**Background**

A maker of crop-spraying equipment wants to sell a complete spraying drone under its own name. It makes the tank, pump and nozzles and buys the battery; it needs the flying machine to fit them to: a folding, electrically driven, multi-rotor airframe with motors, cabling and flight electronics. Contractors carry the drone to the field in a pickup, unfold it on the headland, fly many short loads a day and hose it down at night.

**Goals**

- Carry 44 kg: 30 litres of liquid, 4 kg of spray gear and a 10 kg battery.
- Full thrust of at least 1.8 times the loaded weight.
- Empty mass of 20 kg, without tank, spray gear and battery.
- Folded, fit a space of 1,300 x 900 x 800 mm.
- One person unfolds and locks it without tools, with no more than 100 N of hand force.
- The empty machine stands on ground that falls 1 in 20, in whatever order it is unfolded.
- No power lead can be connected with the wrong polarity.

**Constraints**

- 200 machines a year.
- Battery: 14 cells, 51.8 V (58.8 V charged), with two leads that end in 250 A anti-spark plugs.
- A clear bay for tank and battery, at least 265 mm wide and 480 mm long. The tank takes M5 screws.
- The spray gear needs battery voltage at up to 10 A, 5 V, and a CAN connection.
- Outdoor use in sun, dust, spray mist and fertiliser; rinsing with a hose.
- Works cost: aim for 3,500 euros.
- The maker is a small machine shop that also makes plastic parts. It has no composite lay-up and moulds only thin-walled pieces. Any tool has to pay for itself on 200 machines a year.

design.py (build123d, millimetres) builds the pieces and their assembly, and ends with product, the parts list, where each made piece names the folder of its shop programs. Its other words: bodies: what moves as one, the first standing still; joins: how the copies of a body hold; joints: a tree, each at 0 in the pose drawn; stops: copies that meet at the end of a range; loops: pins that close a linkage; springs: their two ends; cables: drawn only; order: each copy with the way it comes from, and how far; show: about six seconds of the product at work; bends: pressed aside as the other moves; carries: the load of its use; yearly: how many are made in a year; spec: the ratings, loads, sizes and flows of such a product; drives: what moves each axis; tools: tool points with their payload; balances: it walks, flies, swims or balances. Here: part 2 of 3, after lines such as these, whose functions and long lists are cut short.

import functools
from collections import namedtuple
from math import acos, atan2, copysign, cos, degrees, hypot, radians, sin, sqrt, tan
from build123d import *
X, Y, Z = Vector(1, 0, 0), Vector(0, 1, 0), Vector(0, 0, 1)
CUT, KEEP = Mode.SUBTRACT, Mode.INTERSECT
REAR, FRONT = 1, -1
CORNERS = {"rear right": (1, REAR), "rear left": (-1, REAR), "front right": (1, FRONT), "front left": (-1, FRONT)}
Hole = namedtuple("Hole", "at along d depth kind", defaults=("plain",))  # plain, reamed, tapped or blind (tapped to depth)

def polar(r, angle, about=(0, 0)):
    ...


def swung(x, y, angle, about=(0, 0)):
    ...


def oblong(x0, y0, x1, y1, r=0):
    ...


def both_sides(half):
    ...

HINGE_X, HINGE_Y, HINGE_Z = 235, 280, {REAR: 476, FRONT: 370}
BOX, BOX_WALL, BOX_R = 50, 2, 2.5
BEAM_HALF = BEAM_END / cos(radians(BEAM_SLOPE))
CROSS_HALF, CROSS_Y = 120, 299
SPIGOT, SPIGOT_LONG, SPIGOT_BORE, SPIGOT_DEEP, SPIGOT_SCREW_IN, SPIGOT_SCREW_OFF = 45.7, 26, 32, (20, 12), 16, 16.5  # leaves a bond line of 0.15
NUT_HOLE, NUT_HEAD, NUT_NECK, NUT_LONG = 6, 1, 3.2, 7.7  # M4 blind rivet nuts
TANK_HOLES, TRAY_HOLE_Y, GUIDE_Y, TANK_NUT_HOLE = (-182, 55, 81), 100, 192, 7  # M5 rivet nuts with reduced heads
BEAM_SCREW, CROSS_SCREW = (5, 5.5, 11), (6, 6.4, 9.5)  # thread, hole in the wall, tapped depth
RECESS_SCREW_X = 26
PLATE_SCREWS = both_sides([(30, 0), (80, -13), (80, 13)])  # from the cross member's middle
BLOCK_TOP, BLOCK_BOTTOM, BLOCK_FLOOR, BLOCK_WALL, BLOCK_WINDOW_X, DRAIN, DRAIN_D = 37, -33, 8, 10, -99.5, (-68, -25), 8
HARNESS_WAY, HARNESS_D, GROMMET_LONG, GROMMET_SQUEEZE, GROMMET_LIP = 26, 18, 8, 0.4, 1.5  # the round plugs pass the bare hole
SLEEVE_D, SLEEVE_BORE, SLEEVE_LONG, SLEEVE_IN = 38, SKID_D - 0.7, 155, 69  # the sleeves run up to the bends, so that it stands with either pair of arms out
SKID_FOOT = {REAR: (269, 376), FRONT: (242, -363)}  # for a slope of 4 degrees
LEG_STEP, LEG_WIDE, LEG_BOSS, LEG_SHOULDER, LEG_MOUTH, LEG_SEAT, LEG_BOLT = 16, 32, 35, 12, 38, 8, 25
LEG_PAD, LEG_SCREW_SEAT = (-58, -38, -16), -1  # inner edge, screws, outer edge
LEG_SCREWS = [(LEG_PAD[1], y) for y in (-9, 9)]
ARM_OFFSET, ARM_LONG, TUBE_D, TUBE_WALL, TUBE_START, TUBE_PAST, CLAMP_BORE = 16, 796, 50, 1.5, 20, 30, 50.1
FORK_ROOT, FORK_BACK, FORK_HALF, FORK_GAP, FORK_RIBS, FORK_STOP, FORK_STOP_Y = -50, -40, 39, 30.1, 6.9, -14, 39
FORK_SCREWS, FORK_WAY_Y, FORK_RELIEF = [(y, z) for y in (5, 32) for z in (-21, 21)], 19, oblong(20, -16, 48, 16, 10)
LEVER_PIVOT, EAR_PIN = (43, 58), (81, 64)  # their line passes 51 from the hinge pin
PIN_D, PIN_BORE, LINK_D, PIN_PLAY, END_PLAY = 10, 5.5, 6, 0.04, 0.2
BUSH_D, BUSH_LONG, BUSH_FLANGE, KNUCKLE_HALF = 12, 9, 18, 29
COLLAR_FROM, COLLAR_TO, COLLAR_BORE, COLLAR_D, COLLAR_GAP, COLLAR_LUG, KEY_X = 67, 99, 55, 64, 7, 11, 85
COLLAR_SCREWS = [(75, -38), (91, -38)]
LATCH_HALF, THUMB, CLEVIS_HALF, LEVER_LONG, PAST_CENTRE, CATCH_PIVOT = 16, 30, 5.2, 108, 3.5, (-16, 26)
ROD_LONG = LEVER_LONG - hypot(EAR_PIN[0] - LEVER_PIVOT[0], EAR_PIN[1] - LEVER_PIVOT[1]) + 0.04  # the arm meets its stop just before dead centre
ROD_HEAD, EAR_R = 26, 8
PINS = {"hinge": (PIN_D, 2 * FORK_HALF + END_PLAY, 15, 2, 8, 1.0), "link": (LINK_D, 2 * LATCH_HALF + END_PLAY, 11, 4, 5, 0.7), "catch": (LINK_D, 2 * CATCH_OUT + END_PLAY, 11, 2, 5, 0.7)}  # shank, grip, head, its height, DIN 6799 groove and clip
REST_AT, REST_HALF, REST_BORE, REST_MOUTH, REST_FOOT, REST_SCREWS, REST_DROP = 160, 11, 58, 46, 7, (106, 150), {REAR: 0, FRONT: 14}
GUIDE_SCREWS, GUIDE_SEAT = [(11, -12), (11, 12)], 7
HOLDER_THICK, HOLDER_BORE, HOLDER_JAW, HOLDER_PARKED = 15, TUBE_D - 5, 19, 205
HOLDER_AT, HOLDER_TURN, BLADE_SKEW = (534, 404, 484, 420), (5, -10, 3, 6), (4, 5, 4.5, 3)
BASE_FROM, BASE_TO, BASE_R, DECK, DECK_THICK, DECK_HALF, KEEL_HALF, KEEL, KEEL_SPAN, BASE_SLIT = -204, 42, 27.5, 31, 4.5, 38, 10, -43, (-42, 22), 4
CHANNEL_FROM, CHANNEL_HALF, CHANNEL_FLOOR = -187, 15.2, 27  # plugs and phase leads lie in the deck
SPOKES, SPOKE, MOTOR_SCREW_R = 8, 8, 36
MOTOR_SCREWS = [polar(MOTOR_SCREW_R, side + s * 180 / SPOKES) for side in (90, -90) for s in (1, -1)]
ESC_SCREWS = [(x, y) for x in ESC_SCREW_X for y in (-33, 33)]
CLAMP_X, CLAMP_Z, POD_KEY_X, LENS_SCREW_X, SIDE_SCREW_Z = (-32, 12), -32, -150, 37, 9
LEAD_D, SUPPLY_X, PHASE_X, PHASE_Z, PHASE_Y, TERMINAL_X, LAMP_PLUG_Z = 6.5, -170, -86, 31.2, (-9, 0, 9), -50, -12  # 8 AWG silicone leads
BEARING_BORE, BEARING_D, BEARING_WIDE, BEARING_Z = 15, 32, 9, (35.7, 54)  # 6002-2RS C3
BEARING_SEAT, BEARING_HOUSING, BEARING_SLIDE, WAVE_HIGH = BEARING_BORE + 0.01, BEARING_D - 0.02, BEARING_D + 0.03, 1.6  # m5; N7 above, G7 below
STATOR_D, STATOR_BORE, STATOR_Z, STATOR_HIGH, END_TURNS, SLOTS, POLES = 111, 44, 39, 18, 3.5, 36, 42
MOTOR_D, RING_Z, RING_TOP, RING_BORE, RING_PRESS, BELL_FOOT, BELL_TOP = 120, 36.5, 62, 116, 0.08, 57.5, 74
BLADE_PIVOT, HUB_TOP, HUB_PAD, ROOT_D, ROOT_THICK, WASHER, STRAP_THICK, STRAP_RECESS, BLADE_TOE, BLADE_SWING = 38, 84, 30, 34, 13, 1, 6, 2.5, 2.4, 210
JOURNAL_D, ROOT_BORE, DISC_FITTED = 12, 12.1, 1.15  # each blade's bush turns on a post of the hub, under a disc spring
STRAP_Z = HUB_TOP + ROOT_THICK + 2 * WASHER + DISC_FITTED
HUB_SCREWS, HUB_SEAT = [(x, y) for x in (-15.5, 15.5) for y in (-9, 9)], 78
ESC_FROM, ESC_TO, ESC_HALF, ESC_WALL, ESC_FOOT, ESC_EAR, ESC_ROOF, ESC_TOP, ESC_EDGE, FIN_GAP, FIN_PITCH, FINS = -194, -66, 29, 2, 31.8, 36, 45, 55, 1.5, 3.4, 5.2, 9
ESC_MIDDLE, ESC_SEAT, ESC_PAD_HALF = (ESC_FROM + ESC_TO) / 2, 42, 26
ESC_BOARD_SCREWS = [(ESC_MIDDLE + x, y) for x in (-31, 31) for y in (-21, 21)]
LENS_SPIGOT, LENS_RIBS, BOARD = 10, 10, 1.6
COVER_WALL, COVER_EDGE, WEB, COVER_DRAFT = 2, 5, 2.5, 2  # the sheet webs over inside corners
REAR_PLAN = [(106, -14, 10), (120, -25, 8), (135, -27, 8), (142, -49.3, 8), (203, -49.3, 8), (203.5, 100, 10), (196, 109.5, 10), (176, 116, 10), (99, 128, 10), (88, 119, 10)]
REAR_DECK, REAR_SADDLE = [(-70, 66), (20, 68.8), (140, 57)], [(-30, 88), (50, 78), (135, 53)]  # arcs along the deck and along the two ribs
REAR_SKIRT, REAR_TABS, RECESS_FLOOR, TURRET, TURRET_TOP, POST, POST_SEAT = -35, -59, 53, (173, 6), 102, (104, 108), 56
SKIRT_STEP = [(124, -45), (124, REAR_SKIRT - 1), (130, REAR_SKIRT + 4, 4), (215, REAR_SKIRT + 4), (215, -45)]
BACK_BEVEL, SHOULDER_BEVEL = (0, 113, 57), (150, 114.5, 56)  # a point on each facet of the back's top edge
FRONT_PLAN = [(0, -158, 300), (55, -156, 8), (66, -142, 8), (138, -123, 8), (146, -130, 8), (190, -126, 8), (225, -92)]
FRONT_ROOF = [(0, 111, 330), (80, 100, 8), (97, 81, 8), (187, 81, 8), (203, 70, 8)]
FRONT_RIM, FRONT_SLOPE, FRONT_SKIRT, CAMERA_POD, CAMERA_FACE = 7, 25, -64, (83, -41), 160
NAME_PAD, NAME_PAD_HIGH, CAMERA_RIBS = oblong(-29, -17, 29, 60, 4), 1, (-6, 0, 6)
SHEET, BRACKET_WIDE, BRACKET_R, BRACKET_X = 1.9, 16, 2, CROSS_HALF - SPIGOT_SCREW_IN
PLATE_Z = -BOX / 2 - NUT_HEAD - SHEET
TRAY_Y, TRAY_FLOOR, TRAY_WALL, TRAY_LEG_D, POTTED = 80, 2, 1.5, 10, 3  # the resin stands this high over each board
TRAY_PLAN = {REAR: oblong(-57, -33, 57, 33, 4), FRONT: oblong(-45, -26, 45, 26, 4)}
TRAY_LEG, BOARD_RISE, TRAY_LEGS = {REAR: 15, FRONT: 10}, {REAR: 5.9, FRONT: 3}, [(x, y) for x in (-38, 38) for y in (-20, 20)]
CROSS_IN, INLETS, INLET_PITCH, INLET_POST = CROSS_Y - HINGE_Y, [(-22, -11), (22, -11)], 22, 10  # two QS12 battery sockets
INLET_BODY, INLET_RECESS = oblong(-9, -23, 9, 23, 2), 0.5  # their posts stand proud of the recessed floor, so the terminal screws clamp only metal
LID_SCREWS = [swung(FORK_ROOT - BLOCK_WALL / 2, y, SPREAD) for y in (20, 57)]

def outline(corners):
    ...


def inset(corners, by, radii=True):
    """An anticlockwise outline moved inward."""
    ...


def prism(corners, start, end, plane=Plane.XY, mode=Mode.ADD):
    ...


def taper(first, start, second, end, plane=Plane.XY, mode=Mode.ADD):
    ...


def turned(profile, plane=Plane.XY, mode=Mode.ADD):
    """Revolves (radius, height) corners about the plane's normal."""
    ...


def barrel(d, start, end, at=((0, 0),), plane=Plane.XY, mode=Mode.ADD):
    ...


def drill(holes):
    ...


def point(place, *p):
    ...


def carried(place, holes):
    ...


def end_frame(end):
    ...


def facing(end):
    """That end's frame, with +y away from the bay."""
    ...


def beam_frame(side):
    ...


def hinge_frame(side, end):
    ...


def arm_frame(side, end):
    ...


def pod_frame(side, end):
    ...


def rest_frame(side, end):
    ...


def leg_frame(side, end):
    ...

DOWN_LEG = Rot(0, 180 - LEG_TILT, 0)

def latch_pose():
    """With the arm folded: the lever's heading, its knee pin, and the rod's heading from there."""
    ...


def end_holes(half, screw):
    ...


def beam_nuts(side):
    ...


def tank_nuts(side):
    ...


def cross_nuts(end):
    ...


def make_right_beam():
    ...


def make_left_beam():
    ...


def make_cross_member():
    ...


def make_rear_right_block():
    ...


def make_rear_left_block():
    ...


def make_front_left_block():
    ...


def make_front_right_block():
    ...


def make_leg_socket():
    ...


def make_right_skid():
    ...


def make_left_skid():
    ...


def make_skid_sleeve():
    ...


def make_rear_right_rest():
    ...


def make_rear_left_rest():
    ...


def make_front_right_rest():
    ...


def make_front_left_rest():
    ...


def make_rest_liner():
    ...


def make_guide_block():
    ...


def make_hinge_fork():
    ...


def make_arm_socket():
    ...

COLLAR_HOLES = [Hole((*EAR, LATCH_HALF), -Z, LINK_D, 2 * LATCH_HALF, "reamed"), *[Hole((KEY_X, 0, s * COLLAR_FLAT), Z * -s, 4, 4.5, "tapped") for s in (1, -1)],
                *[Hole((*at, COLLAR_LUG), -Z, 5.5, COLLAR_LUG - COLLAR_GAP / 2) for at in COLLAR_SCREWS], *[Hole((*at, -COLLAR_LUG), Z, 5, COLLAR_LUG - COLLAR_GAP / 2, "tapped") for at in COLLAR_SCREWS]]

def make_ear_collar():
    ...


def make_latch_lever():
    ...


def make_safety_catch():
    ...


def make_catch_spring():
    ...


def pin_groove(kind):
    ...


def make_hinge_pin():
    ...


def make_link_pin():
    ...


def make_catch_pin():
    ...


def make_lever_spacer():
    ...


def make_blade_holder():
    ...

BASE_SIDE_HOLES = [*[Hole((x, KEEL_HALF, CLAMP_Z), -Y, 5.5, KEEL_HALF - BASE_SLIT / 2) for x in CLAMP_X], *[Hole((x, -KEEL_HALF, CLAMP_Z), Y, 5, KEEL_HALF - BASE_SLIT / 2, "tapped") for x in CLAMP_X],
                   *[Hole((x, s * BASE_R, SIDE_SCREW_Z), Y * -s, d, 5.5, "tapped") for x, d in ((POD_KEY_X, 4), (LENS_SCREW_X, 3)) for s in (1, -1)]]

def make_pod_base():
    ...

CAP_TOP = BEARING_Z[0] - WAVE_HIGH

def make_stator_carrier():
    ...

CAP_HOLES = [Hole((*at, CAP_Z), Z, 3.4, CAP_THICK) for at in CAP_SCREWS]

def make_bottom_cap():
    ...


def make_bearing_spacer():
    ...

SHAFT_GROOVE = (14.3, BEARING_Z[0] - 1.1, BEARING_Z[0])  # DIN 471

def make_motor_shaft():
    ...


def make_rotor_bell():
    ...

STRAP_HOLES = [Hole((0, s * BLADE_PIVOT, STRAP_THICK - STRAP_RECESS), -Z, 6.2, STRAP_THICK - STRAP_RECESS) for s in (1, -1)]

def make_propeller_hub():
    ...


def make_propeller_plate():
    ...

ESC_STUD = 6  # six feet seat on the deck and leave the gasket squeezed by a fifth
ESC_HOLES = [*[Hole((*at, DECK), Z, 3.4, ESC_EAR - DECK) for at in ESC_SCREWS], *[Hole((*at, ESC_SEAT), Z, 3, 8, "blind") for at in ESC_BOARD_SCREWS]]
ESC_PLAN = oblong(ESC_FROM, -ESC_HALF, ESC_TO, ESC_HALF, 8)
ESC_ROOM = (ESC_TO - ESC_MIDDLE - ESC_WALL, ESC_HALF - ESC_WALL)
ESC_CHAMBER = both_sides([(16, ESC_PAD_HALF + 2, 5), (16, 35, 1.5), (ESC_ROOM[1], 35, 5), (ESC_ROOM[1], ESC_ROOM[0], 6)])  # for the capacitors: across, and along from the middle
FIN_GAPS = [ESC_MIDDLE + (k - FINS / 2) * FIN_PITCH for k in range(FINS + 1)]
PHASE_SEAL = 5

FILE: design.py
def esc_flange(start, end):
    prism(ESC_PLAN, start, end)
    for x, y in ESC_SCREWS:
        s = 1 if y > 0 else -1
        prism([(x + dx, s * dy, r) for dx, dy, r in both_sides([(10, 20, 0), (10, ESC_HALF, 0), (5, ESC_HALF, 3.3), (5, 37.5, 4.5)])], start, end)


def make_controller_housing():
    with BuildPart() as p:
        esc_flange(ESC_FOOT, ESC_EAR)
        barrel(ESC_STUD, DECK, ESC_FOOT, ESC_SCREWS)
        prism(ESC_PLAN, ESC_EAR, ESC_TOP)
        chamfer(p.edges().group_by(Axis.Z)[-1], ESC_EDGE)
        for x in FIN_GAPS:
            prism(oblong(x - FIN_GAP / 2, -DECK_HALF, x + FIN_GAP / 2, DECK_HALF), ESC_ROOF + ESC_WALL, ESC_TOP, mode=CUT)
        prism(inset(ESC_PLAN, ESC_WALL), ESC_FOOT, ESC_SEAT, mode=CUT)
        prism(oblong(ESC_MIDDLE - ESC_PAD_HALF, -ESC_ROOM[1], ESC_MIDDLE + ESC_PAD_HALF, ESC_ROOM[1], 5), ESC_SEAT, ESC_ROOF, mode=CUT)
        for s in (1, -1):
            prism([(ESC_MIDDLE + s * x, y, r) for y, x, r in ESC_CHAMBER], ESC_SEAT, ESC_TOP - ESC_WALL, mode=CUT)
        prism(oblong(ESC_TO - 10, -CHANNEL_HALF, ESC_TO, CHANNEL_HALF), DECK, ESC_EAR, mode=CUT)  # for the phase grommet
        drill(ESC_HOLES)
    return p.part


def make_controller_gasket():
    with BuildPart() as p:
        esc_flange(0, 1)
        prism(inset(ESC_PLAN, ESC_WALL + 2), 0, 1, mode=CUT)
        prism(oblong(ESC_TO - 10, -CHANNEL_HALF, ESC_TO, CHANNEL_HALF), 0, 1, mode=CUT)
        barrel(ESC_STUD + 0.5, 0, 1, ESC_SCREWS, mode=CUT)
    return p.part


def make_phase_grommet():  # stays on the motor's leads; the housing squeezes it into the deck
    with BuildPart() as p:
        prism(oblong(-CHANNEL_HALF - 0.2, CHANNEL_FLOOR - GROMMET_SQUEEZE, CHANNEL_HALF + 0.2, ESC_EAR + 2 * GROMMET_SQUEEZE), 0, PHASE_SEAL)
        barrel(LEAD_D, 0, PHASE_SEAL, [(y, PHASE_Z) for y in PHASE_Y], mode=CUT)
    return p.part


def make_harness_grommet():  # oversize for its hole, and slit, to go on over leads that have their plugs
    r = HARNESS_WAY / 2 + GROMMET_SQUEEZE
    with BuildPart() as p:
        turned([(HARNESS_D / 2, -GROMMET_LONG), (r - 1, -GROMMET_LONG), (r, 1 - GROMMET_LONG), (r, 0), (r + GROMMET_LIP, 0), (r + GROMMET_LIP, GROMMET_LIP), (HARNESS_D / 2, GROMMET_LIP)])
        prism(oblong(-HARNESS_WAY, -0.5, 0, 0.5), -GROMMET_LONG, GROMMET_LIP, mode=CUT)
    return p.part


LENS_OUT = [(BASE_R, 0), (BASE_R - 0.1, 3, 1), (24.3, 3), (22.8, 13, 2.5), (13.5, 14.5), (12.5, 21, 3), (0, 22)]
LENS_IN = [(0, 20), (10.7, 19.2, 1.5), (11.7, 12.8), (21, 11.2, 1), (22.6, 0), (22.8, -LENS_SPIGOT)]
LENS_TAB = both_sides([(10, -39, 3), (10, -20.4), (4, -22.3)])
LENS_TAB_HOLLOW = both_sides([(8, -37, 1.5), (8, -24), (3, -25.2)])
LENS_HOLES = [Hole((s * 25, SIDE_SCREW_Z, LENS_SCREW_X - BASE_TO), X * -s, 3.4, 6) for s in (1, -1)]


def lens_moulding():
    with BuildPart() as p:
        turned([*LENS_OUT, *LENS_IN, (24.7, -LENS_SPIGOT), (24.9, 0)])
        taper(LENS_TAB, 0, inset(LENS_TAB, 0.4), 11)
        taper(LENS_TAB_HOLLOW, 0, inset(LENS_TAB_HOLLOW, 0.3), 9, mode=CUT)
        for k in range(1, LENS_RIBS):
            taper(oblong(23.3, -0.9, 26.2, 0.9), 2.5, oblong(22.1, -0.6, 24.3, 0.6), 11.5, Plane.XY.rotated((0, 0, 360 * k / LENS_RIBS - 90)))
    return p.part


def make_lamp_lens():
    blank = lens_moulding()
    with BuildPart() as p:
        add(blank)
        drill(LENS_HOLES)
    return p.part


LAMP_BOARD_D = 49


def make_lamp_board():
    with BuildPart() as p:
        barrel(LAMP_BOARD_D, 0, BOARD)
    return p.part


# Covers
def drafted(plan, top, bottom, level=60):
    """A block with that plan at the given level, and the covers' draft."""
    slope = tan(radians(COVER_DRAFT))
    taper(inset(plan, (bottom - level) * slope, False), bottom, inset(plan, (top - level) * slope, False), top)


def crown(section, through, t):
    """Keeps what lies under a cross section that is swung along an arc through three (y, z)."""
    arc = Edge.make_three_point_arc(*[(0, y, z) for y, z in through])
    start = Pos(arc.arc_center) * Rot(25, 0, 0) * Pos(0, 0, arc.radius)
    revolve(start * (Plane.XZ * outline(inset(section, t))), Axis(arc.arc_center, -X), 50, mode=KEEP)


def rim(part, faces):
    """The edges round a patch of faces."""
    edges = [e for f in faces for e in f.edges()]
    return [e for e in part.edges() if sum(e.is_same(other) for other in edges) == 1]


@functools.cache
def rear_form(t, bottom):
    """The rear cover as a solid, t under its skin."""
    with BuildPart() as saddle:
        drafted(inset(both_sides([(128, -14.3, 9), (128, 114, 9)]), t), 100, bottom)
        crown(both_sides([(140, -200), (140, -40), (114, 0, 7), (76, 0, 7), (68, -7, 7)]), REAR_SADDLE, t)
        fillet(rim(saddle.part, [f for f in saddle.faces() if f.normal_at().Z > 0.2]), COVER_EDGE - t)
    with BuildPart() as p:
        drafted(inset(both_sides(REAR_PLAN), t), 90, bottom)
        crown(oblong(-230, -200, 230, 0), REAR_DECK, t)
        fillet(rim(p.part, [f for f in p.faces() if f.normal_at().Z > 0.2]), COVER_EDGE + 1 - t)
        (x0, y0, _), (x1, y1, _) = REAR_PLAN[-3:-1]
        for (x, y, z), skew, half in ((BACK_BEVEL, 0, 64), (SHOULDER_BEVEL, degrees(atan2(y1 - y0, x0 - x1)), 62)):
            for s in (1, -1) if x else (1,):
                facet, reach = Plane(Pos(s * x, y, z) * Rot(0, 0, -s * skew) * Rot(-45, 0, 0)), oblong(-half - t / 2, -25, half + t / 2, 25)
                taper(reach, -t, inset(reach, -15), 10 - t, facet, CUT)
                fillet(p.edges(Select.NEW), 7 - t)
        add(saddle.part)
        recess = inset(oblong(-63, -60, 63, 34, 6), -t)
        loft([Pos(0, 0, z) * outline(inset(recess, by, False)) for z, by in ((RECESS_FLOOR - t, 1 + 0.5 * t), (RECESS_FLOOR + 1 - 0.5 * t, 0), (100, -4))], ruled=True, mode=CUT)
        fillet(p.edges(Select.NEW), 4 - t)
        pad = inset(oblong(-45, -5, 45, 11, 6.5), t / 2)  # marks the cut-out for a top battery plug
        taper(pad, RECESS_FLOOR - t, inset(pad, 2.3), RECESS_FLOOR + 3 - t)
        arch = both_sides([(58, bottom - 20), (58, -10, 20)])
        taper(arch, -t - 0.3, inset(arch, 5), 1.3 - t, Plane((0, REAR_PLAN[-1][1] + 60 * tan(radians(COVER_DRAFT)), 0), -X, (0, *polar(1, COVER_DRAFT))))
        for s in (1, -1):
            turret = inset([(-9, 55), (29, 55), (28.4, 68), (27, 70.5), (26.5, 81, 3.4), (21.3, 81, 2), (20, TURRET_TOP, 5), (-9, TURRET_TOP)], t)
            turned([(max(r, 0), z, e) for r, z, e in turret], Plane((s * TURRET[0], TURRET[1], 0)))
            dimple = inset([(-9, POST_SEAT), (4, POST_SEAT), (5, POST_SEAT + 0.6), (5.7, POST_SEAT + 1.8), (6.1, POST_SEAT + 4), (14, POST_SEAT + 13), (-9, POST_SEAT + 13)], -t)
            turned([(max(r, 0), z) for r, z, _ in dimple], Plane((s * POST[0], POST[1], 0)), CUT)
    return p.part


REAR_COVER_HOLES = [Hole((s * x, y, z), -Z, 4.5, COVER_WALL) for x, y, z in ((*POST, POST_SEAT), (RECESS_SCREW_X, CROSS_Y - HINGE_Y, RECESS_FLOOR)) for s in (1, -1)]
REAR_SIDE_WAY = [(-43, -90), (104, -90), (104, 30, 8), (60, 47, 8), (-43, 47, 4)]
REAR_BEAM_WAY, REAR_NOTCH = oblong(145, -90, 230, 28.5, 4), [(-70, -70), (70, -70), (62, -39, 4), (-62, -39, 4)]


def make_rear_cover():
    skin, room = rear_form(0, REAR_TABS), rear_form(COVER_WALL, REAR_TABS - 10)
    with BuildPart() as p:
        add(skin)
        add(room, mode=CUT)
        prism(oblong(-230, 60, 230, 150), 2 * REAR_TABS, REAR_SKIRT, mode=CUT)
        prism(REAR_NOTCH, 0, 40, Plane.XZ, CUT)
        for s in (1, -1):
            prism(REAR_SIDE_WAY, s * 195, s * 230, Plane.YZ, CUT)
            prism([(s * x, z, r) for x, z, r in REAR_BEAM_WAY], 38, 70, Plane.XZ, CUT)
            prism([(s * x, *rest) for x, *rest in SKIRT_STEP], -150, -60, Plane.XZ, CUT)
        drill(REAR_COVER_HOLES)
    return p.part


@functools.cache
def front_form(t, back, bottom):
    """The front cover as a solid, t under its skin."""
    def section(y):
        drop, narrow = (FRONT_RIM - y) * tan(radians(FRONT_SLOPE)) + t / cos(radians(FRONT_SLOPE)) - t, (FRONT_RIM - y) * tan(radians(COVER_DRAFT))
        half = [(x - narrow * (x > BRACKET_X), z - drop, r) for x, z, r in FRONT_ROOF]
        return inset(both_sides([(half[-1][0], bottom - 20), *half[::-1]]), t)

    def pod(w, h, c):
        return inset(both_sides([(w - c, -h, 8), (w, c - h, 8), (w, h - c, 8), (w - c, h, 8)]), t)

    with BuildPart() as name_pad:
        taper(section(back), -back, section(-170), 170, Plane((0, 0, NAME_PAD_HIGH), X, -Y))
        prism(inset(NAME_PAD, t / 2), 50, 200, mode=KEEP)
    with BuildPart() as p:
        taper(section(back), -back, section(-170), 170, Plane.XZ)
        plan = both_sides([*FRONT_PLAN, (FRONT_PLAN[-1][0], 100)])
        prism(inset(plan, t), bottom, 200, mode=KEEP)
        nose = [f for f in p.faces() if abs(f.normal_at().Z) < 0.01 and f.normal_at().Y < -0.3]
        fillet([e for e in rim(p.part, nose) if e.center().Z > bottom + 1], COVER_EDGE - 1 - t)
        for s in (1, -1):
            taper(pod(28, 22, 11), 125, pod(17 + 0.3 * t, 15 + 0.2 * t, 6), CAMERA_FACE - t, Plane((s * CAMERA_POD[0], 0, CAMERA_POD[1]), X, -Y))
            fillet(p.edges(Select.NEW), WEB + 0.75 * t)
        fillet(p.edges().group_by(Axis.Y)[0], 5 - t)
        add(name_pad.part)
        rib = inset(oblong(-11, -2.2, 11, 2.2), t / 4)
        for s in (1, -1):
            for z in CAMERA_RIBS:
                taper(rib, CAMERA_FACE - t, inset(rib, 1), CAMERA_FACE + 0.7 - t, Plane((s * CAMERA_POD[0], 0, CAMERA_POD[1] + z), X, -Y))
    return p.part


def roof_seat(side):
    """On the front cover's skin at a bracket's screw: z out of the roof, y up the slope."""
    return Pos(side * BRACKET_X, FRONT_RIM, FRONT_ROOF[2][1]) * Rot(FRONT_SLOPE, 0, 0) * Pos(0, -10, 0)


# Two screws through the roof hold the cover to its brackets
FRONT_COVER_HOLES = [h for s in (1, -1) for h in carried(roof_seat(s), [Hole((0, 0, 0.1), -Z, 4.5, COVER_WALL + 0.5)])]
FRONT_SIDE_WAY = [(30, -90), (30, 54), (-26, 51, 8), (-88, 22, 8), (-88, -30, 8), (-58, -46, 8), (-58, -90)]


def make_front_cover():
    skin, room = front_form(0, FRONT_RIM, FRONT_SKIRT), front_form(COVER_WALL, FRONT_RIM + 10, FRONT_SKIRT - 10)
    with BuildPart() as p:
        add(skin)
        add(room, mode=CUT)
        for s in (1, -1):
            prism(FRONT_SIDE_WAY, s * 192, s * 230, Plane.YZ, CUT)
        drill(FRONT_COVER_HOLES)
    return p.part


BRACKET_FOOT, BRACKET_UP, BRACKET_SCREW = HINGE_Y - CROSS_Y - BOX / 2, -21, HINGE_Y - CROSS_Y - SPIGOT_SCREW_OFF
BRACKET_SEAT = Pos(-BRACKET_X, 0, 0) * roof_seat(1) * Pos(0, 0, -COVER_WALL)
BRACKET_TIP = point(BRACKET_SEAT, 0, 8, 0)
BRACKET_KNEE = BRACKET_TIP.Z - (BRACKET_TIP.Y - BRACKET_UP) * tan(radians(FRONT_SLOPE))
BRACKET_HOLES = carried(BRACKET_SEAT, [Hole((0, 0, 0), -Z, 4.5, SHEET)])


def make_cover_bracket():
    tip, floor = (BRACKET_TIP.Y, BRACKET_TIP.Z), BOX / 2
    with BuildPart() as p:
        prism([(BRACKET_FOOT, floor), (BRACKET_UP + SHEET, floor, BRACKET_R + SHEET), (BRACKET_UP + SHEET, BRACKET_KNEE - SHEET * tan(radians(45 - FRONT_SLOPE / 2)), BRACKET_R), polar(SHEET, FRONT_SLOPE - 90, tip), tip,
               (BRACKET_UP, BRACKET_KNEE, BRACKET_R + SHEET), (BRACKET_UP, floor + SHEET, BRACKET_R), (BRACKET_FOOT, floor + SHEET)], -BRACKET_WIDE / 2, BRACKET_WIDE / 2, Plane.YZ)
        barrel(CROSS_SCREW[1], floor, floor + SHEET, [(0, BRACKET_SCREW)], mode=CUT)
        drill(BRACKET_HOLES)
    return p.part


FOOT_HALF, INSERT_D, INSERT_LONG = 6, 5, 8  # M4 heat-set insert


def make_cover_foot():  # cemented under the front cover's nose
    def roof(y):
        return y, FRONT_ROOF[2][1] - (FRONT_RIM + POST[1] + y) * tan(radians(FRONT_SLOPE)) - COVER_WALL / cos(radians(FRONT_SLOPE)) - PLATE_Z - SHEET

    with BuildPart() as p:
        prism([(-FOOT_HALF, 0), (FOOT_HALF, 0), roof(9), roof(-13)], -FOOT_HALF, FOOT_HALF, Plane.YZ)
        turned([(0, 0), (INSERT_D / 2, 0), (INSERT_D / 2, INSERT_LONG + 2), (0, INSERT_LONG + 2 + 0.3 * INSERT_D)], mode=CUT)
    return p.part


PLATE_PLAN = both_sides([(92, -1, 4), (92, 47, 4), (112, 47, 4), (112, 119.5, 4), (96, 119.5, 4), (90, 113, 4)])
PLATE_WINDOW = oblong(-32, 45, 32, 93, 3)  # the battery sockets look down through it
PLATE_BORES = [*[(x, CROSS_IN + y) for x, y in PLATE_SCREWS], *[(x, TRAY_Y + y) for x, y in TRAY_LEGS], *both_sides([POST])]


def make_equipment_plate():
    with BuildPart() as p:
        prism(PLATE_PLAN, 0, SHEET)
        prism(PLATE_WINDOW, 0, SHEET, mode=CUT)
        barrel(4.5, 0, SHEET, PLATE_BORES, mode=CUT)
    return p.part


LID_PLAN = [(-85, -41, 3), (-48, -41, 3), (-48, -25, 3), (-51.5, -16, 3), (-51.5, -9, 3), (-48, -2, 3), (-48, 14, 8), (-83, 43, 3), (-114, 43, 3), (-114, -5, 3)]
LID_BORES = [*[(x, y, 4.5) for x, y in LID_SCREWS], (-92, -8, 14)]


def make_antenna_plate():
    with BuildPart() as p:
        prism(LID_PLAN, -SHEET / 2, SHEET / 2)
        for x, y, d in LID_BORES:
            barrel(d, -SHEET, SHEET, [(x, y)], mode=CUT)
    return p.part


# Potted modules: origin on the floor of the tray. Power lies under the rear cover, signals under the front one
BOARD_PLAN = {REAR: oblong(-27, -29, 27, 29, 3), FRONT: oblong(-42, -23, 42, 23, 3)}
BOARD_PEGS = [(x, y) for x in (-22, 22) for y in (-18.5, 18.5)]
BOARD_PARTS, PARTS_HIGH = {REAR: oblong(-17, -9, 23.5, 20), FRONT: oblong(-32.5, -11.5, 26.5, 11.5)}, {REAR: 2.5, FRONT: 1.5}
CAN_AT, CAN_D = (0, 13), 10  # the capacitor's vent stays above the resin
PLUS_FORK = [(26, -15, 7), (32, -23, 4), (40, -23, 4), (40, -11, 3), (30, -11, 6), (30, 4, 6), (40, 4, 3), (40, 15, 4)]  # each end of the plus bar, round a tongue of the minus bar
BAR, PLUS_BAR, MINUS_BAR, BAR_GAP = 1.9, [(s * x, s * y, r) for s in (1, -1) for x, y, r in PLUS_FORK], oblong(-48, -31, 48, 31, 12), 2
POWER_PITCH, POWER_TAIL, POWER_SHIFT = 14, 4, 3  # each pair of sockets stands aside, so that the minus bar passes it
POWER_SOCKETS = [(s * 36, y + s * POWER_SHIFT) for s in (1, -1) for y in (-15, 15)]
POWER_BODY, POWER_KEY = oblong(-13, 0, 13, 13, 1), [(-11.5, 1.5), (8.5, 1.5), (11.5, 4.5), (11.5, 8.5), (8.5, 11.5), (-11.5, 11.5)]
TERMINALS = {pole: [(x, y + pole * INLET_PITCH / 2) for x, y in INLETS] for pole in (1, -1)}
BOARD_FEEDS = {1: [(0, 0)], -1: [(-20, 22), (20, 22), (0, -22)]}  # the bars feed the board: plus by a soldered stud, minus by three screws and brass spacers
# Screw-locked round sockets: tray, place, thread, coding. No plug fits another socket within its lead's reach.
OUTLETS = {"Feed": (REAR, [(15, -18)], 12, "A-coded, 4 pins, 250 V, 4 A"), "Pump": (REAR, [(-15, -18)], 12, "L-coded, 4 pins, 63 V, 16 A"),
           "Rear rotor": (FRONT, [(-34, 12), (34, 12)], 8, "B-coded, 5 pins, 3 A"), "Front rotor": (FRONT, [(-34, -12), (34, -12)], 8, "A-coded, 4 pins, 3 A"),
           "Controller": (FRONT, [(0, 13)], 12, "A-coded, 12 pins, 1.5 A"), "Regulator": (FRONT, [(12, -12)], 8, "A-coded, 6 pins, 1.5 A"), "Spray": (FRONT, [(-11, -12)], 12, "A-coded, 8 pins, 2 A")}


def resin_level(end):
    return BOARD_RISE[end] + BOARD + POTTED


def tray(end):
    foot = -TRAY_FLOOR - TRAY_LEG[end]
    prism(TRAY_PLAN[end], -TRAY_FLOOR, resin_level(end) + 1)
    prism(inset(TRAY_PLAN[end], TRAY_WALL), 0, 20, mode=CUT)
    barrel(TRAY_LEG_D, foot, -TRAY_FLOOR, TRAY_LEGS)
    barrel(INSERT_D, foot, foot + INSERT_LONG + 2, TRAY_LEGS, mode=CUT)


def make_power_tray():
    with BuildPart() as p:
        tray(REAR)
        barrel(INLET_POST + 0.3, -TRAY_FLOOR, 0, TERMINALS[1] + TERMINALS[-1], mode=CUT)
        for at in INLETS:  # a bead of neutral silicone round each post keeps the resin in
            prism(inset(INLET_BODY, -INLET_RECESS), 0, INLET_RECESS, Plane((*at, -TRAY_FLOOR)), CUT)
        barrel(4, -1.1, 0, BOARD_FEEDS[1] + BOARD_FEEDS[-1], mode=CUT)  # for the screws' tips
        for s in (1, -1):  # a rib stiffens what is left of the wall between two sockets
            prism(oblong(s * 56, s * POWER_SHIFT - 1.8, s * 62, s * POWER_SHIFT + 1.8), -TRAY_FLOOR, resin_level(REAR) + 1)
        for x, y in POWER_SOCKETS:
            prism(oblong(x, y - 13.2, 2 * x, y + 13.2), BAR, 20, mode=CUT)
    return p.part


def make_signal_tray():
    with BuildPart() as p:
        tray(FRONT)
        barrel(6, 0, BOARD_RISE[FRONT], BOARD_PEGS)
        barrel(2.8, 0, BOARD_RISE[FRONT] + BOARD, BOARD_PEGS)
    return p.part


def bar_holes(pole):
    barrel(5.5, 0, BAR, TERMINALS[pole], mode=CUT)
    barrel(POWER_TAIL + 0.2, 0, BAR, [(x, y - pole * copysign(POWER_PITCH / 2, x)) for x, y in POWER_SOCKETS], mode=CUT)  # minus is on the bevelled side of every socket


def bar_threads(pole):
    return [Hole((*at, BAR), -Z, 3, BAR, "tapped") for at in BOARD_FEEDS[pole]]


def make_plus_bar():
    with BuildPart() as p:
        prism(PLUS_BAR, 0, BAR)
        bar_holes(1)
        drill(bar_threads(1))
    return p.part


def make_minus_bar():
    with BuildPart() as p:
        prism(MINUS_BAR, 0, BAR)
        prism(inset(PLUS_BAR, -BAR_GAP), 0, BAR, mode=CUT)
        bar_holes(-1)
        drill(bar_threads(-1))
    return p.part


def make_power_board():
    with BuildPart() as p:
        prism(BOARD_PLAN[REAR], 0, BOARD)
        barrel(3.2, 0, BOARD, BOARD_FEEDS[1] + BOARD_FEEDS[-1], mode=CUT)
    return p.part


def make_signal_board():
    with BuildPart() as p:
        prism(BOARD_PLAN[FRONT], 0, BOARD)
        barrel(3.2, 0, BOARD, BOARD_PEGS, mode=CUT)
    return p.part


def potting(end):  # the resin that runs under the board and between its parts is left out
    top = BOARD_RISE[end] + BOARD
    with BuildPart() as p:
        prism(inset(TRAY_PLAN[end], TRAY_WALL), BAR if end == REAR else 0, resin_level(end))
        prism(BOARD_PLAN[end], 0, top, mode=CUT)
        prism(BOARD_PARTS[end], top, top + PARTS_HIGH[end], mode=CUT)
        for where, spots, d, _ in OUTLETS.values():
            if where == end:
                barrel(d + 2, 0, 20, spots, mode=CUT)
        if end == REAR:
            barrel(CAN_D, 0, 20, [CAN_AT], mode=CUT)
            barrel(5.7, 0, top + 1.7, BOARD_FEEDS[-1], mode=CUT)
            for x, y in POWER_SOCKETS:
                prism(oblong(x - copysign(6, x), y - 13, 2 * x, y + 13), 0, 20, mode=CUT)
    return p.part


# Bought parts
HEADS = {"ISO4762": {3: (5.5, 3, 2.5), 4: (7, 4, 3), 5: (8.5, 5, 4), 6: (10, 6, 5), 8: (13, 8, 6)},
         "ISO7380": {3: (5.7, 1.65, 2), 4: (7.6, 2.2, 2.5), 5: (9.5, 2.75, 3), 6: (10.5, 3.3, 4)}, "ISO10642": {3: (6.72, 1.86, 2)}}  # across, high, key


def hexagon(flats):
    return [polar(flats / sqrt(3), 60 * k) for k in range(6)]


@functools.cache
def screw(standard, d, long):
    across, high, key = HEADS[standard][d]
    r = across / 2
    head = {"ISO4762": [(d / 2, 0), (r, 0), (r, 0.9 * high), (r - 0.1 * high, high)], "ISO7380": [(d / 2, 0), (r, 0), (r, 0.2 * high), (0.8 * r, 0.7 * high), (0.5 * r, high)],
            "ISO10642": [(d / 2, -high), (r, 0)]}[standard]
    top = head[-1][1]
    with BuildPart() as p:
        turned([(0, -long), (0.4 * d, -long), (d / 2, 0.1 * d - long), *head, (0, top)])
        prism(hexagon(key), top - 0.55 * high, top, mode=CUT)
    return p.part


def nut(d, flats, high):
    with BuildPart() as p:
        prism(hexagon(flats), 0, high)
        barrel(d, 0, high, mode=CUT)
    return p.part


def lock_nut(d, flats, high, crown):
    body = nut(d, flats, high)
    with BuildPart() as p:
        add(body)
        turned([(d / 2, high), (0.47 * flats, high), (0.4 * flats, crown), (d / 2, crown)])
    return p.part


def make_cover_standoff():
    with BuildPart() as p:
        prism(hexagon(7), 0, 25)
        barrel(4, -10, 0)
        barrel(4, 15, 25, mode=CUT)
    return p.part


def make_rivet_nut():  # as long as it is once set; its folded collar is left out
    with BuildPart() as p:
        turned([(2, -NUT_LONG), (2.95, -NUT_LONG), (2.95, 0), (4.5, 0), (4.5, NUT_HEAD), (2.35, NUT_HEAD), (2.35, -NUT_NECK), (2, -NUT_NECK)])
    return p.part


def make_tank_nut():  # as the other rivet nut
    with BuildPart() as p:
        turned([(2.5, -9), (3.45, -9), (3.45, 0), (3.95, 0), (3.95, 0.6), (2.8, 0.6), (2.8, -3.5), (2.5, -3.5)])
    return p.part


def bearing_ring(d, parting):
    with BuildPart() as p:
        turned([(r, z + BEARING_WIDE / 2) for z, r in both_sides([(0.5, parting / 2 + 0.7), (0.5, parting / 2), (BEARING_WIDE / 2, parting / 2), (BEARING_WIDE / 2, d / 2)])])
    return p.part


def make_wave_washer():  # three waves, 3 high when free
    thick = 0.4
    rims = [Edge.make_spline([(*polar(d / 2, a), (WAVE_HIGH - thick) * cos(radians(1.5 * a)) ** 2) for a in range(0, 360, 10)], periodic=True) for d in (26.4, 31.6)]
    with BuildPart() as p:
        extrude(Face.make_surface_from_curves(*rims), thick, dir=Z)
    return p.part


def clip(groove, across, thick, gap):
    with BuildPart() as p:
        turned(oblong(groove / 2, 0, across / 2, thick))
        prism(oblong(0, -gap / 2, across, gap / 2), 0, thick, mode=CUT)
    return p.part


def make_hinge_bush():
    r = BUSH_D / 2 + 0.025  # sold oversize for an H7 bore
    with BuildPart() as p:
        turned([(PIN_D / 2, 1 - BUSH_LONG), (r - 0.2, 1 - BUSH_LONG), (r, 1.6 - BUSH_LONG), (r, 0), (BUSH_FLANGE / 2, 0), (BUSH_FLANGE / 2, 1), (PIN_D / 2, 1, 0.9)])
    return p.part


def make_blade_spring():  # 1.6 high when free, 515 N as fitted
    with BuildPart() as p:
        turned([(12.5, 0), (12.5, 0.7), (6.1, DISC_FITTED), (6.1, DISC_FITTED - 0.7)])
    return p.part


def make_rod_eye_bolt():
    with BuildPart() as p:
        barrel(14, -5, 5)
        barrel(6, 4, 55, plane=Plane.YZ)
        barrel(LINK_D + 0.04, -5, 5, mode=CUT)
    return p.part


def make_rod_eye_nut():
    with BuildPart() as p:
        barrel(14, -5, 5)
        barrel(9.5, 4, ROD_HEAD, plane=Plane.YZ)
        barrel(6, 9, ROD_HEAD, plane=Plane.YZ, mode=CUT)
        barrel(LINK_D + 0.04, -5, 5, mode=CUT)
    return p.part


def arm_tube(side, end):
    """In its pod's frame; the holes at the root follow the hinge's cant."""
    root = pod_frame(side, end).inverse() * arm_frame(side, end)
    with BuildPart() as p:
        turned(oblong(TUBE_D / 2 - TUBE_WALL, TUBE_START - ARM_LONG, TUBE_D / 2, TUBE_PAST), Plane.YZ)
        chamfer(p.edges().filter_by(GeomType.CIRCLE).sort_by(SortBy.RADIUS)[-2:], 0.4)
        drill([*carried(root, [Hole((KEY_X, 0, TUBE_D), -Z, 4.1, 2 * TUBE_D)]), Hole((POD_KEY_X, TUBE_D, SIDE_SCREW_Z), -Y, 4.1, 2 * TUBE_D), Hole((SUPPLY_X, 0, TUBE_D), -Z, HARNESS_WAY, TUBE_D)])
    return p.part


def make_stator():
    with BuildPart() as p:
        tooth = [(42, -1.8), (54, -1.8), (54, -4), (STATOR_D / 2 - 0.15, -4), (STATOR_D / 2 - 0.15, 4), (54, 4), (54, 1.8), (42, 1.8)]
        prism([swung(x, y, 360 * k / SLOTS) for k in range(SLOTS) for x, y in tooth], STATOR_Z, STATOR_Z + STATOR_HIGH)
        turned(oblong(42.5, STATOR_Z - END_TURNS, 54.3, STATOR_Z + STATOR_HIGH + END_TURNS, 3))  # windings
        prism(oblong(TERMINAL_X, -13, TERMINAL_X + 6, 13, 1), CHANNEL_FLOOR + 0.5, STATOR_Z - 1)  # where the phase leads join them
        barrel(STATOR_BORE, 0, 80, mode=CUT)
        barrel(14, 0, 80, [polar(33, 360 * k / SPOKES) for k in range(SPOKES)], mode=CUT)
    return p.part

def make_magnet_ring():
    with BuildPart() as p:
        turned([(RING_BORE / 2, RING_Z), (MOTOR_D / 2 - 0.8, RING_Z), (MOTOR_D / 2, RING_Z + 0.8), (MOTOR_D / 2, RING_TOP), (RING_BORE / 2, RING_TOP)])
        with BuildSketch(Plane.XY.offset(STATOR_Z)):
            with PolarLocations(STATOR_D / 2 + 0.5, POLES):
                Rectangle(2.5, 7, align=(Align.MIN, Align.CENTER))
        extrude(amount=STATOR_HIGH)
    return p.part


POD_PLUG_D, POD_PLUG_FLAT, POD_PLUG_BACK, PLUG_TOP, PHASE_PLUG_TOP = 22, 9, CHANNEL_FLOOR - GROMMET_LONG - 2, ESC_SEAT - 2.6, 35
PHASE_KEY = [(PHASE_X + x, y) for x, y in ((-5, -13), (5, -13), (5, 10), (2, 13), (-5, 13))]


def make_pod_plug():  # held by its neck in the grommet
    neck, lip = CHANNEL_FLOOR - GROMMET_LONG, CHANNEL_FLOOR + GROMMET_LIP
    with BuildPart() as p:
        turned([(0, POD_PLUG_BACK), (10, POD_PLUG_BACK), (10, neck), (HARNESS_D / 2, neck), (HARNESS_D / 2, lip), (POD_PLUG_D / 2, lip), (POD_PLUG_D / 2, PLUG_TOP - 1), (POD_PLUG_D / 2 - 1, PLUG_TOP), (0, PLUG_TOP)], Plane((SUPPLY_X, 0, 0)))
        prism(oblong(SUPPLY_X + POD_PLUG_FLAT, -20, 0, 20), lip + 2, PLUG_TOP, mode=CUT)  # key
    return p.part


def make_phase_plug():  # lies in the deck's channel
    with BuildPart() as p:
        prism(oblong(PHASE_X - 7, -15, PHASE_X + 12, 15, 2), CHANNEL_FLOOR, PHASE_PLUG_TOP)
        prism(PHASE_KEY, PHASE_PLUG_TOP, PLUG_TOP)
        chamfer(p.edges().group_by(Axis.Z)[-1], 0.8)
    return p.part


def make_speed_controller():  # its two sockets go over the plugs as the housing is set down
    under = ESC_SEAT - BOARD
    with BuildPart() as p:
        prism(oblong(ESC_MIDDLE - 59, -25, ESC_MIDDLE + 59, 25, 4), under, ESC_SEAT)
        prism(oblong(ESC_MIDDLE - 23, -23, ESC_MIDDLE + 23, 23), ESC_SEAT, ESC_ROOF)  # transistors under their heat pad
        for x in (-58, 38):
            barrel(10, ESC_MIDDLE + x, ESC_MIDDLE + x + 20, [(y, ESC_SEAT + 4.7) for y in (-12, 12)], Plane.YZ)
        barrel(POD_PLUG_D + 3, DECK, under, [(SUPPLY_X, 0)])
        barrel(POD_PLUG_D + 0.2, DECK, PLUG_TOP, [(SUPPLY_X, 0)], mode=CUT)
        prism(oblong(SUPPLY_X + POD_PLUG_FLAT + 0.1, -7, SUPPLY_X + 13, 7), DECK, under)
        prism(inset(PHASE_KEY, -1.5), PHASE_PLUG_TOP, under)
        prism(inset(PHASE_KEY, -0.1), PHASE_PLUG_TOP, PLUG_TOP, mode=CUT)
        barrel(3.2, under, ESC_SEAT, ESC_BOARD_SCREWS, mode=CUT)
    return p.part


def module(long, wide, high, fins=0):
    with BuildPart() as p:
        prism(oblong(-long / 2, -wide / 2, long / 2, wide / 2, 3), 0, high)
        for k in range(fins):
            x = long * ((k + 1) / (fins + 1) - 0.5)
            prism(oblong(x - 1.2, -wide, x + 1.2, wide), high - 3, high, mode=CUT)
    return p.part


def make_damping_pad():
    return module(66, 44, 4)


def make_antenna():
    with BuildPart() as p:
        turned([(0, 0), (13.5, 0), (13.5, 12), (12.5, 56, 5), (0, 56)])
    return p.part


def make_plus_stud():
    with BuildPart() as p:
        barrel(3, -0.5, BOARD_RISE[REAR] + BOARD + 1.5)
        prism(hexagon(5.5), BAR, BOARD_RISE[REAR])
    return p.part


def make_power_socket():
    with BuildPart() as p:
        prism(POWER_BODY, -6, 26, Plane.YZ)
        prism(POWER_KEY, 12, 26, Plane.YZ, CUT)
        barrel(POWER_TAIL, -BAR, 0, [(0, s * POWER_PITCH / 2) for s in (1, -1)])
    return p.part


def make_power_plug():
    with BuildPart() as p:
        prism(POWER_KEY, 12, 26, Plane.YZ)
        prism(POWER_BODY, 26, 44, Plane.YZ)
    return p.part


def round_socket(d):  # IEC 61076-2
    with BuildPart() as p:
        turned([(0, 0), (d / 2 + 1, 0), (d / 2 + 1, 4), (d / 2, 4), (d / 2, 12), (d / 2 - 1.2, 12), (d / 2 - 1.2, 5), (0, 5)])
    return p.part


def round_plug(d, high):
    with BuildPart() as p:
        turned([(0, 12), (d / 2, 12), (d / 2, 6), (d / 2 + 1.5, 6), (d / 2 + 1.5, 15), (d / 2 + 0.5, 15), (d / 2, high), (0, high)])
    return p.part


def make_lamp_socket():
    with BuildPart() as p:
        prism(oblong(-3, -2.5, 3, 2.5), 0, 6)
        prism(oblong(-2.2, -1.7, 2.2, 1.7), 1.5, 6, mode=CUT)
    return p.part


def make_lamp_plug():
    with BuildPart() as p:
        prism(oblong(-2.2, -1.7, 2.2, 1.7), 1.5, 6)
        prism(oblong(-3, -2.3, 3, 2.3), 6, 9)
    return p.part


def make_battery_socket():  # mouth down, where a hand reaches it from behind with cover and battery on
    poles = [(0, s * INLET_PITCH / 2) for s in (1, -1)]
    with BuildPart() as p:
        prism(INLET_BODY, -TRAY_FLOOR - 30, -TRAY_FLOOR)
        barrel(INLET_POST, -TRAY_FLOOR, 0, poles)
        barrel(5, -8, 0, poles, mode=CUT)
        barrel(10, -TRAY_FLOOR - 30, -TRAY_FLOOR - 11, poles, mode=CUT)
    return p.part


# Where the copies stand, corner by corner
OVER = Rot(180, 0, 0)
ENDS, SIDES = (REAR, FRONT), (1, -1)
LEVER_HEADING, KNEE, ROD_HEADING = latch_pose()
HANDS = [side * end for side, end in CORNERS.values()]  # 1: the rotor turns anticlockwise, and the hinge's z points up
HINGES, ARMS, PODS, RESTS, LEGS = ([frame(*corner) for corner in CORNERS.values()] for frame in (hinge_frame, arm_frame, pod_frame, rest_frame, leg_frame))
LEG_AXES = [leg * DOWN_LEG for leg in LEGS]
BLOCKS = [facing(end) * Pos(side * end * HINGE_X, 0, 0) for side, end in CORNERS.values()]
LEVERS = [at * Pos(*LEVER_PIVOT) * Rot(0, 0, LEVER_HEADING) for at in HINGES]
RODS = [at * Pos(*KNEE) * Rot(0, 0, ROD_HEADING) for at in HINGES]
CATCHES = [at * Pos(*CATCH_PIVOT) for at in LEVERS]
LAMPS = [at * Plane.YZ.offset(BASE_TO).location for at in PODS]
HOLDERS = [at * Rot(hand * turn, 0, 0) * Plane((x - ARM_LONG, 0, 0), Y * hand, X * hand).location * Pos(0, 0, -HOLDER_THICK / 2) for at, hand, x, turn in zip(PODS, HANDS, HOLDER_AT, HOLDER_TURN)]
ROTORS = [at * Rot(0, 0, -hand * skew) for at, hand, skew in zip(PODS, HANDS, BLADE_SKEW)]
BLADES = [[at * Pos(0, s * BLADE_PIVOT, HUB_TOP + WASHER + ROOT_THICK / 2) * Rot(0, 0, 180 + s * BLADE_TOE) for s in SIDES] for at in ROTORS]
BEAMS = [beam_frame(side) for side in SIDES]
CROSSES = [facing(end) * Pos(0, CROSS_Y - HINGE_Y, 0) * Rot(0, 0, 90) for end in ENDS]
GUIDES = [at * Pos(-side * BOX / 2, GUIDE_Y, BOX / 2) * Rot(0, 0, 90 - 90 * side) for at, side in zip(BEAMS, SIDES)]
PLATES = [facing(end) * Pos(0, 0, PLATE_Z) for end in ENDS]
TRAYS = {end: at * Pos(0, TRAY_Y, SHEET + TRAY_LEG[end] + TRAY_FLOOR) for at, end in zip(PLATES, ENDS)}
BOARDS = {end: at * Pos(0, 0, BOARD_RISE[end]) for end, at in TRAYS.items()}
ROUND_PLUGS, ROUND_PLUG_HIGH = {name: [BOARDS[end] * Pos(*at, BOARD) for at in spots] for name, (end, spots, *_) in OUTLETS.items()}, {8: 30, 12: 36}
POWER_PLUGS = [TRAYS[REAR] * Pos(x, y, BAR) * Rot(0, 0, 0 if x > 0 else 180) for x, y in POWER_SOCKETS]
LAMP_PLUGS = [at * Pos(0, LAMP_PLUG_Z, -LENS_SPIGOT - BOARD) * OVER * Rot(0, 0, 90) for at in LAMPS]
ANTENNAS = [end_frame(REAR) * Pos(side * TURRET[0], TURRET[1], BLOCK_TOP + SHEET) for side in SIDES]
BRACKETS = [end_frame(FRONT) * Pos(side * BRACKET_X, 0, 0) for side in SIDES]
CONTROLLER = facing(FRONT) * Pos(0, CROSS_Y - HINGE_Y, BOX / 2)
RECEIVER, REGULATOR = (PLATES[1] * Pos(side * 86, 82, SHEET) for side in SIDES)
POSTS = [at * Pos(side * POST[0], POST[1], SHEET) for at in PLATES for side in SIDES]
HARNESS_GROMMETS = [*[at * Plane((hand * BLOCK_WINDOW_X, CROSS_IN + BOX / 2, 0), Z, Y).location for at, hand in zip(BLOCKS, HANDS)], *[at * Plane((FORK_BACK, FORK_WAY_Y, 0), Y, X).location for at in HINGES],
                    *[at * Pos(SUPPLY_X, 0, CHANNEL_FLOOR) for at in PODS]]


def each(frames, *places):
    return [frame * place for frame in frames for place in places]


def mouth(hole, proud=0):
    return Plane(hole.at, z_dir=-Vector(hole.along)).offset(proud).location


def heads(frames, kind, *spots):
    """Pins stand head up, whichever way their hinge lies."""
    return [frame * Pos(*spot) * Rot(90 - 90 * hand, 0, 0) * Pos(0, 0, PINS[kind][1] / 2) for frame, hand in zip(frames, HANDS) for spot in spots]


def sleeve_place(side, end):
    near, far = (Vector(side * SKID_FOOT[e][0], SKID_FOOT[e][1], SLEEVE_D / 2) for e in (end, -end))
    return Plane(near, z_dir=far - near).offset(SLEEVE_IN).location


PIN_PLACES = {"hinge": heads(HINGES, "hinge", (0, 0), LEVER_PIVOT), "link": heads(RODS, "link", (0, 0), (ROD_LONG, 0)), "catch": heads(CATCHES, "catch", (0, 0))}
CLIP_PLACES = {kind: each(places, Pos(0, 0, pin_groove(kind)[1] + 0.02)) for kind, places in PIN_PLACES.items()}
RIVET_NUTS = [*[at * mouth(h) for at, side in zip(BEAMS, SIDES) for h in beam_nuts(side)], *[at * mouth(h) for at, end in zip(CROSSES, ENDS) for h in cross_nuts(end)]]
TANK_NUTS = [at * mouth(h) for at, side in zip(BEAMS, SIDES) for h in tank_nuts(side)]
TRAY_FEET = each(PLATES, *[Pos(x, TRAY_Y + y, SHEET) * OVER for x, y in TRAY_LEGS])
SPACERS = [TRAYS[REAR] * Pos(*at) for at in BOARD_FEEDS[-1]]
BUSHES = each(ARMS, *[Pos(0, -ARM_OFFSET, 0) * turn * Pos(0, 0, KNUCKLE_HALF) for turn in (Rot(0, 0, 0), OVER)])
LEG_NUTS = each(LEG_AXES, Plane((0, -LEG_WIDE / 2, LEG_BOLT), z_dir=-Y).location)
COVER_SEATS = [*[end_frame(REAR) * mouth(h) for h in REAR_COVER_HOLES], *[end_frame(FRONT) * roof_seat(side) for side in SIDES]]
COVER_NUTS = each(COVER_SEATS[-2:], Pos(0, 0, -COVER_WALL - SHEET) * OVER)
SCREWS = {
    "Beam screw": ("ISO7380", BEAM_SCREW[0], 12, each(BEAMS, *map(mouth, end_holes(BEAM_HALF, BEAM_SCREW)))),
    "Cross screw": ("ISO7380", CROSS_SCREW[0], 10, [at * mouth(h) for at, end in zip(CROSSES, ENDS) for h in end_holes(CROSS_HALF, CROSS_SCREW) if end == REAR or min(h.at[::2]) < 0]),
    "Bracket screw": ("ISO7380", CROSS_SCREW[0], 12, each(BRACKETS, Pos(0, BRACKET_SCREW, BOX / 2 + SHEET))),
    "Fork screw": ("ISO4762", 6, 20, each(HINGES, *[Plane((FORK_BACK, y, z), z_dir=X).location for y, z in FORK_SCREWS])),
    "Leg screw": ("ISO4762", 6, 25, each(LEGS, *[Pos(*at, LEG_SCREW_SEAT) * OVER for at in LEG_SCREWS])),
    "Leg bolt": ("ISO7380", 5, 40, each(LEG_AXES, Plane((0, LEG_WIDE / 2, LEG_BOLT), z_dir=Y).location)),
    "Rest screw": ("ISO7380", 4, 16, each(BEAMS, *[mouth(h, REST_FOOT) for h in beam_nuts(1)[:4]])),
    "Guide screw": ("ISO4762", 4, 16, each(GUIDES, *[Pos(*at, GUIDE_SEAT) for at in GUIDE_SCREWS])),
    "Collar screw": ("ISO4762", 5, 20, each(ARMS, *[Pos(*at, COLLAR_LUG) for at in COLLAR_SCREWS])),
    "Collar key screw": ("ISO7380", 4, 8, each(ARMS, *map(mouth, COLLAR_HOLES[1:3]))),
    "Pod clamp screw": ("ISO4762", 5, 20, each(PODS, *map(mouth, BASE_SIDE_HOLES[:2]))),
    "Pod key screw": ("ISO7380", 4, 6, each(PODS, *map(mouth, BASE_SIDE_HOLES[4:6]))),
    "Lens screw": ("ISO7380", 3, 6, each(PODS, *map(mouth, BASE_SIDE_HOLES[6:]))),
    "Motor screw": ("ISO4762", 4, 10, each(PODS, *[Pos(*at, DECK - DECK_THICK) * OVER for at in MOTOR_SCREWS])),
    "Housing screw": ("ISO4762", 3, 10, each(PODS, *[Pos(*at, ESC_EAR) for at in ESC_SCREWS])),
    "Controller screw": ("ISO7380", 3, 8, each(PODS, *[Pos(*at, ESC_SEAT - BOARD) * OVER for at in ESC_BOARD_SCREWS])),
    "Cap screw": ("ISO10642", 3, 8, each(PODS, *[mouth(h, -0.09) for h in CAP_HOLES])),
    "Hub screw": ("ISO4762", 4, 12, each(ROTORS, *[Pos(*at, HUB_SEAT) for at in HUB_SCREWS])),
    "Blade bolt": ("ISO4762", 6, 12, each(ROTORS, *[Pos(0, 0, STRAP_Z) * mouth(h) for h in STRAP_HOLES])),
    "Plate screw": ("ISO7380", 4, 12, each(PLATES, *[Pos(x, CROSS_IN + y, 0) * OVER for x, y in PLATE_SCREWS])),
    "Tray screw": ("ISO7380", 4, 10, each(TRAY_FEET, Pos(0, 0, SHEET))),
    "Board screw": ("ISO7380", 3, 8, each(SPACERS, Pos(0, 0, BOARD_RISE[REAR] + BOARD))),
    "Terminal screw": ("ISO7380", 5, 8, [TRAYS[REAR] * Pos(*at, BAR) for at in TERMINALS[1] + TERMINALS[-1]]),
    "Antenna plate screw": ("ISO7380", 4, 8, [at * Pos(side * x, y, BLOCK_TOP + SHEET) for at, side in zip(BLOCKS, SIDES) for x, y in LID_SCREWS]),
    "Post screw": ("ISO7380", 4, 10, each(POSTS, Pos(0, 0, -SHEET) * OVER)),
    "Cover screw": ("ISO7380", 4, 12, each(COVER_SEATS, Pos(0, 0, WASHER))),
}


def copies(piece, places):
    return [place * piece for place in places]


def screws(name):
    return copies(screw(*SCREWS[name][:3]), SCREWS[name][3])


def sockets(name):
    return copies(round_socket(OUTLETS[name][2]), ROUND_PLUGS[name])


def plugs(name):
    d = OUTLETS[name][2]
    return copies(round_plug(d, ROUND_PLUG_HIGH[d]), ROUND_PLUGS[name])


if __name__ == "__main__":
    assembly = Compound(children=[
        *copies(make_cross_member(), CROSSES),  # Cross member
        BEAMS[0] * make_right_beam(),  # Right beam-1
        BEAMS[1] * make_left_beam(),  # Left beam-1
        BLOCKS[0] * make_rear_right_block(),  # Rear right block-1
        BLOCKS[1] * make_rear_left_block(),  # Rear left block-1
        BLOCKS[2] * make_front_right_block(),  # Front right block-1
        BLOCKS[3] * make_front_left_block(),  # Front left block-1
        *copies(make_rivet_nut(), RIVET_NUTS),  # Rivet nut
        *copies(make_tank_nut(), TANK_NUTS),  # Tank nut
        *copies(make_leg_socket(), LEGS),  # Leg socket
        Pos(HINGE_X, 0, 0) * make_right_skid(),  # Right skid-1
        Pos(-HINGE_X, 0, 0) * make_left_skid(),  # Left skid-1
        *copies(make_skid_sleeve(), [sleeve_place(*corner) for corner in CORNERS.values()]),  # Skid sleeve
        *copies(lock_nut(5, 8, 4.7, 6.2), LEG_NUTS),  # Leg nut
        RESTS[0] * make_rear_right_rest(),  # Rear right rest-1
        RESTS[1] * make_rear_left_rest(),  # Rear left rest-1
        RESTS[2] * make_front_right_rest(),  # Front right rest-1
        RESTS[3] * make_front_left_rest(),  # Front left rest-1
        *copies(make_rest_liner(), [at * Rot(90, 0, 90 - 90 * side) for at, (side, _) in zip(RESTS, CORNERS.values())]),  # Rest liner
        *copies(make_guide_block(), GUIDES),  # Guide block
        *copies(make_hinge_fork(), HINGES),  # Hinge fork
        *copies(make_harness_grommet(), HARNESS_GROMMETS),  # Harness grommet
        *copies(make_arm_socket(), ARMS),  # Arm socket
        *copies(make_hinge_bush(), BUSHES),  # Hinge bush
        *copies(make_ear_collar(), ARMS),  # Ear collar
        *copies(make_latch_lever(), LEVERS),  # Latch lever
        *copies(make_lever_spacer(), each(LEVERS, Pos(0, 0, LATCH_HALF + 0.1), Pos(0, 0, 0.1 - FORK_GAP))),  # Lever spacer
        *copies(make_rod_eye_nut(), RODS),  # Rod eye nut
        *copies(make_rod_eye_bolt(), each(RODS, Pos(ROD_LONG, 0, 0) * Rot(0, 0, 180))),  # Rod eye bolt
        *copies(nut(6, 10, 5.2), each(RODS, Plane.YZ.offset(ROD_HEAD).location)),  # Rod lock nut
        *copies(make_safety_catch(), CATCHES),  # Safety catch
        *copies(make_catch_spring(), CATCHES),  # Catch spring
        *copies(make_hinge_pin(), PIN_PLACES["hinge"]),  # Hinge pin
        *copies(make_link_pin(), PIN_PLACES["link"]),  # Link pin
        *copies(make_catch_pin(), PIN_PLACES["catch"]),  # Catch pin
        *copies(clip(8, 16, 1, 6.5), CLIP_PLACES["hinge"]),  # Hinge clip
        *copies(clip(5, 11, 0.7, 4.1), CLIP_PLACES["link"]),  # Link clip
        *copies(clip(5, 11, 0.7, 4.1), CLIP_PLACES["catch"]),  # Catch clip
        *copies(arm_tube(1, REAR), PODS[::2]),  # Right arm tube
        *copies(arm_tube(-1, REAR), PODS[1::2]),  # Left arm tube
        *copies(make_blade_holder(), HOLDERS),  # Blade holder
        *copies(make_pod_base(), PODS),  # Pod base
        *copies(make_pod_plug(), PODS),  # Pod plug
        *copies(make_phase_plug(), PODS),  # Phase plug
        *copies(make_phase_grommet(), each(PODS, Plane.YZ.offset(ESC_TO + 1 - PHASE_SEAL).location)),  # Phase grommet
        *copies(make_stator_carrier(), PODS),  # Stator carrier
        *copies(make_stator(), PODS),  # Stator
        *copies(bearing_ring(BEARING_D, 20.5), each(PODS, *[Pos(0, 0, z) for z in BEARING_Z])),  # Bearing outer ring
        *copies(bearing_ring(BEARING_BORE, 20.4), each(PODS, *[Pos(0, 0, z) for z in BEARING_Z])),  # Bearing inner ring
        *copies(make_bearing_spacer(), PODS),  # Bearing spacer
        *copies(make_wave_washer(), each(PODS, Pos(0, 0, CAP_TOP))),  # Wave washer
        *copies(make_bottom_cap(), PODS),  # Bottom cap
        *copies(make_motor_shaft(), ROTORS),  # Motor shaft
        *copies(clip(SHAFT_GROOVE[0], 19.5, 1, 3.3), each(ROTORS, Pos(0, 0, SHAFT_GROOVE[1] + 0.1))),  # Shaft circlip
        *copies(make_rotor_bell(), ROTORS),  # Rotor bell
        *copies(make_magnet_ring(), ROTORS),  # Magnet ring
        *copies(make_propeller_hub(), ROTORS),  # Propeller hub
        *copies(make_propeller_plate(), each(ROTORS, Pos(0, 0, STRAP_Z))),  # Propeller plate
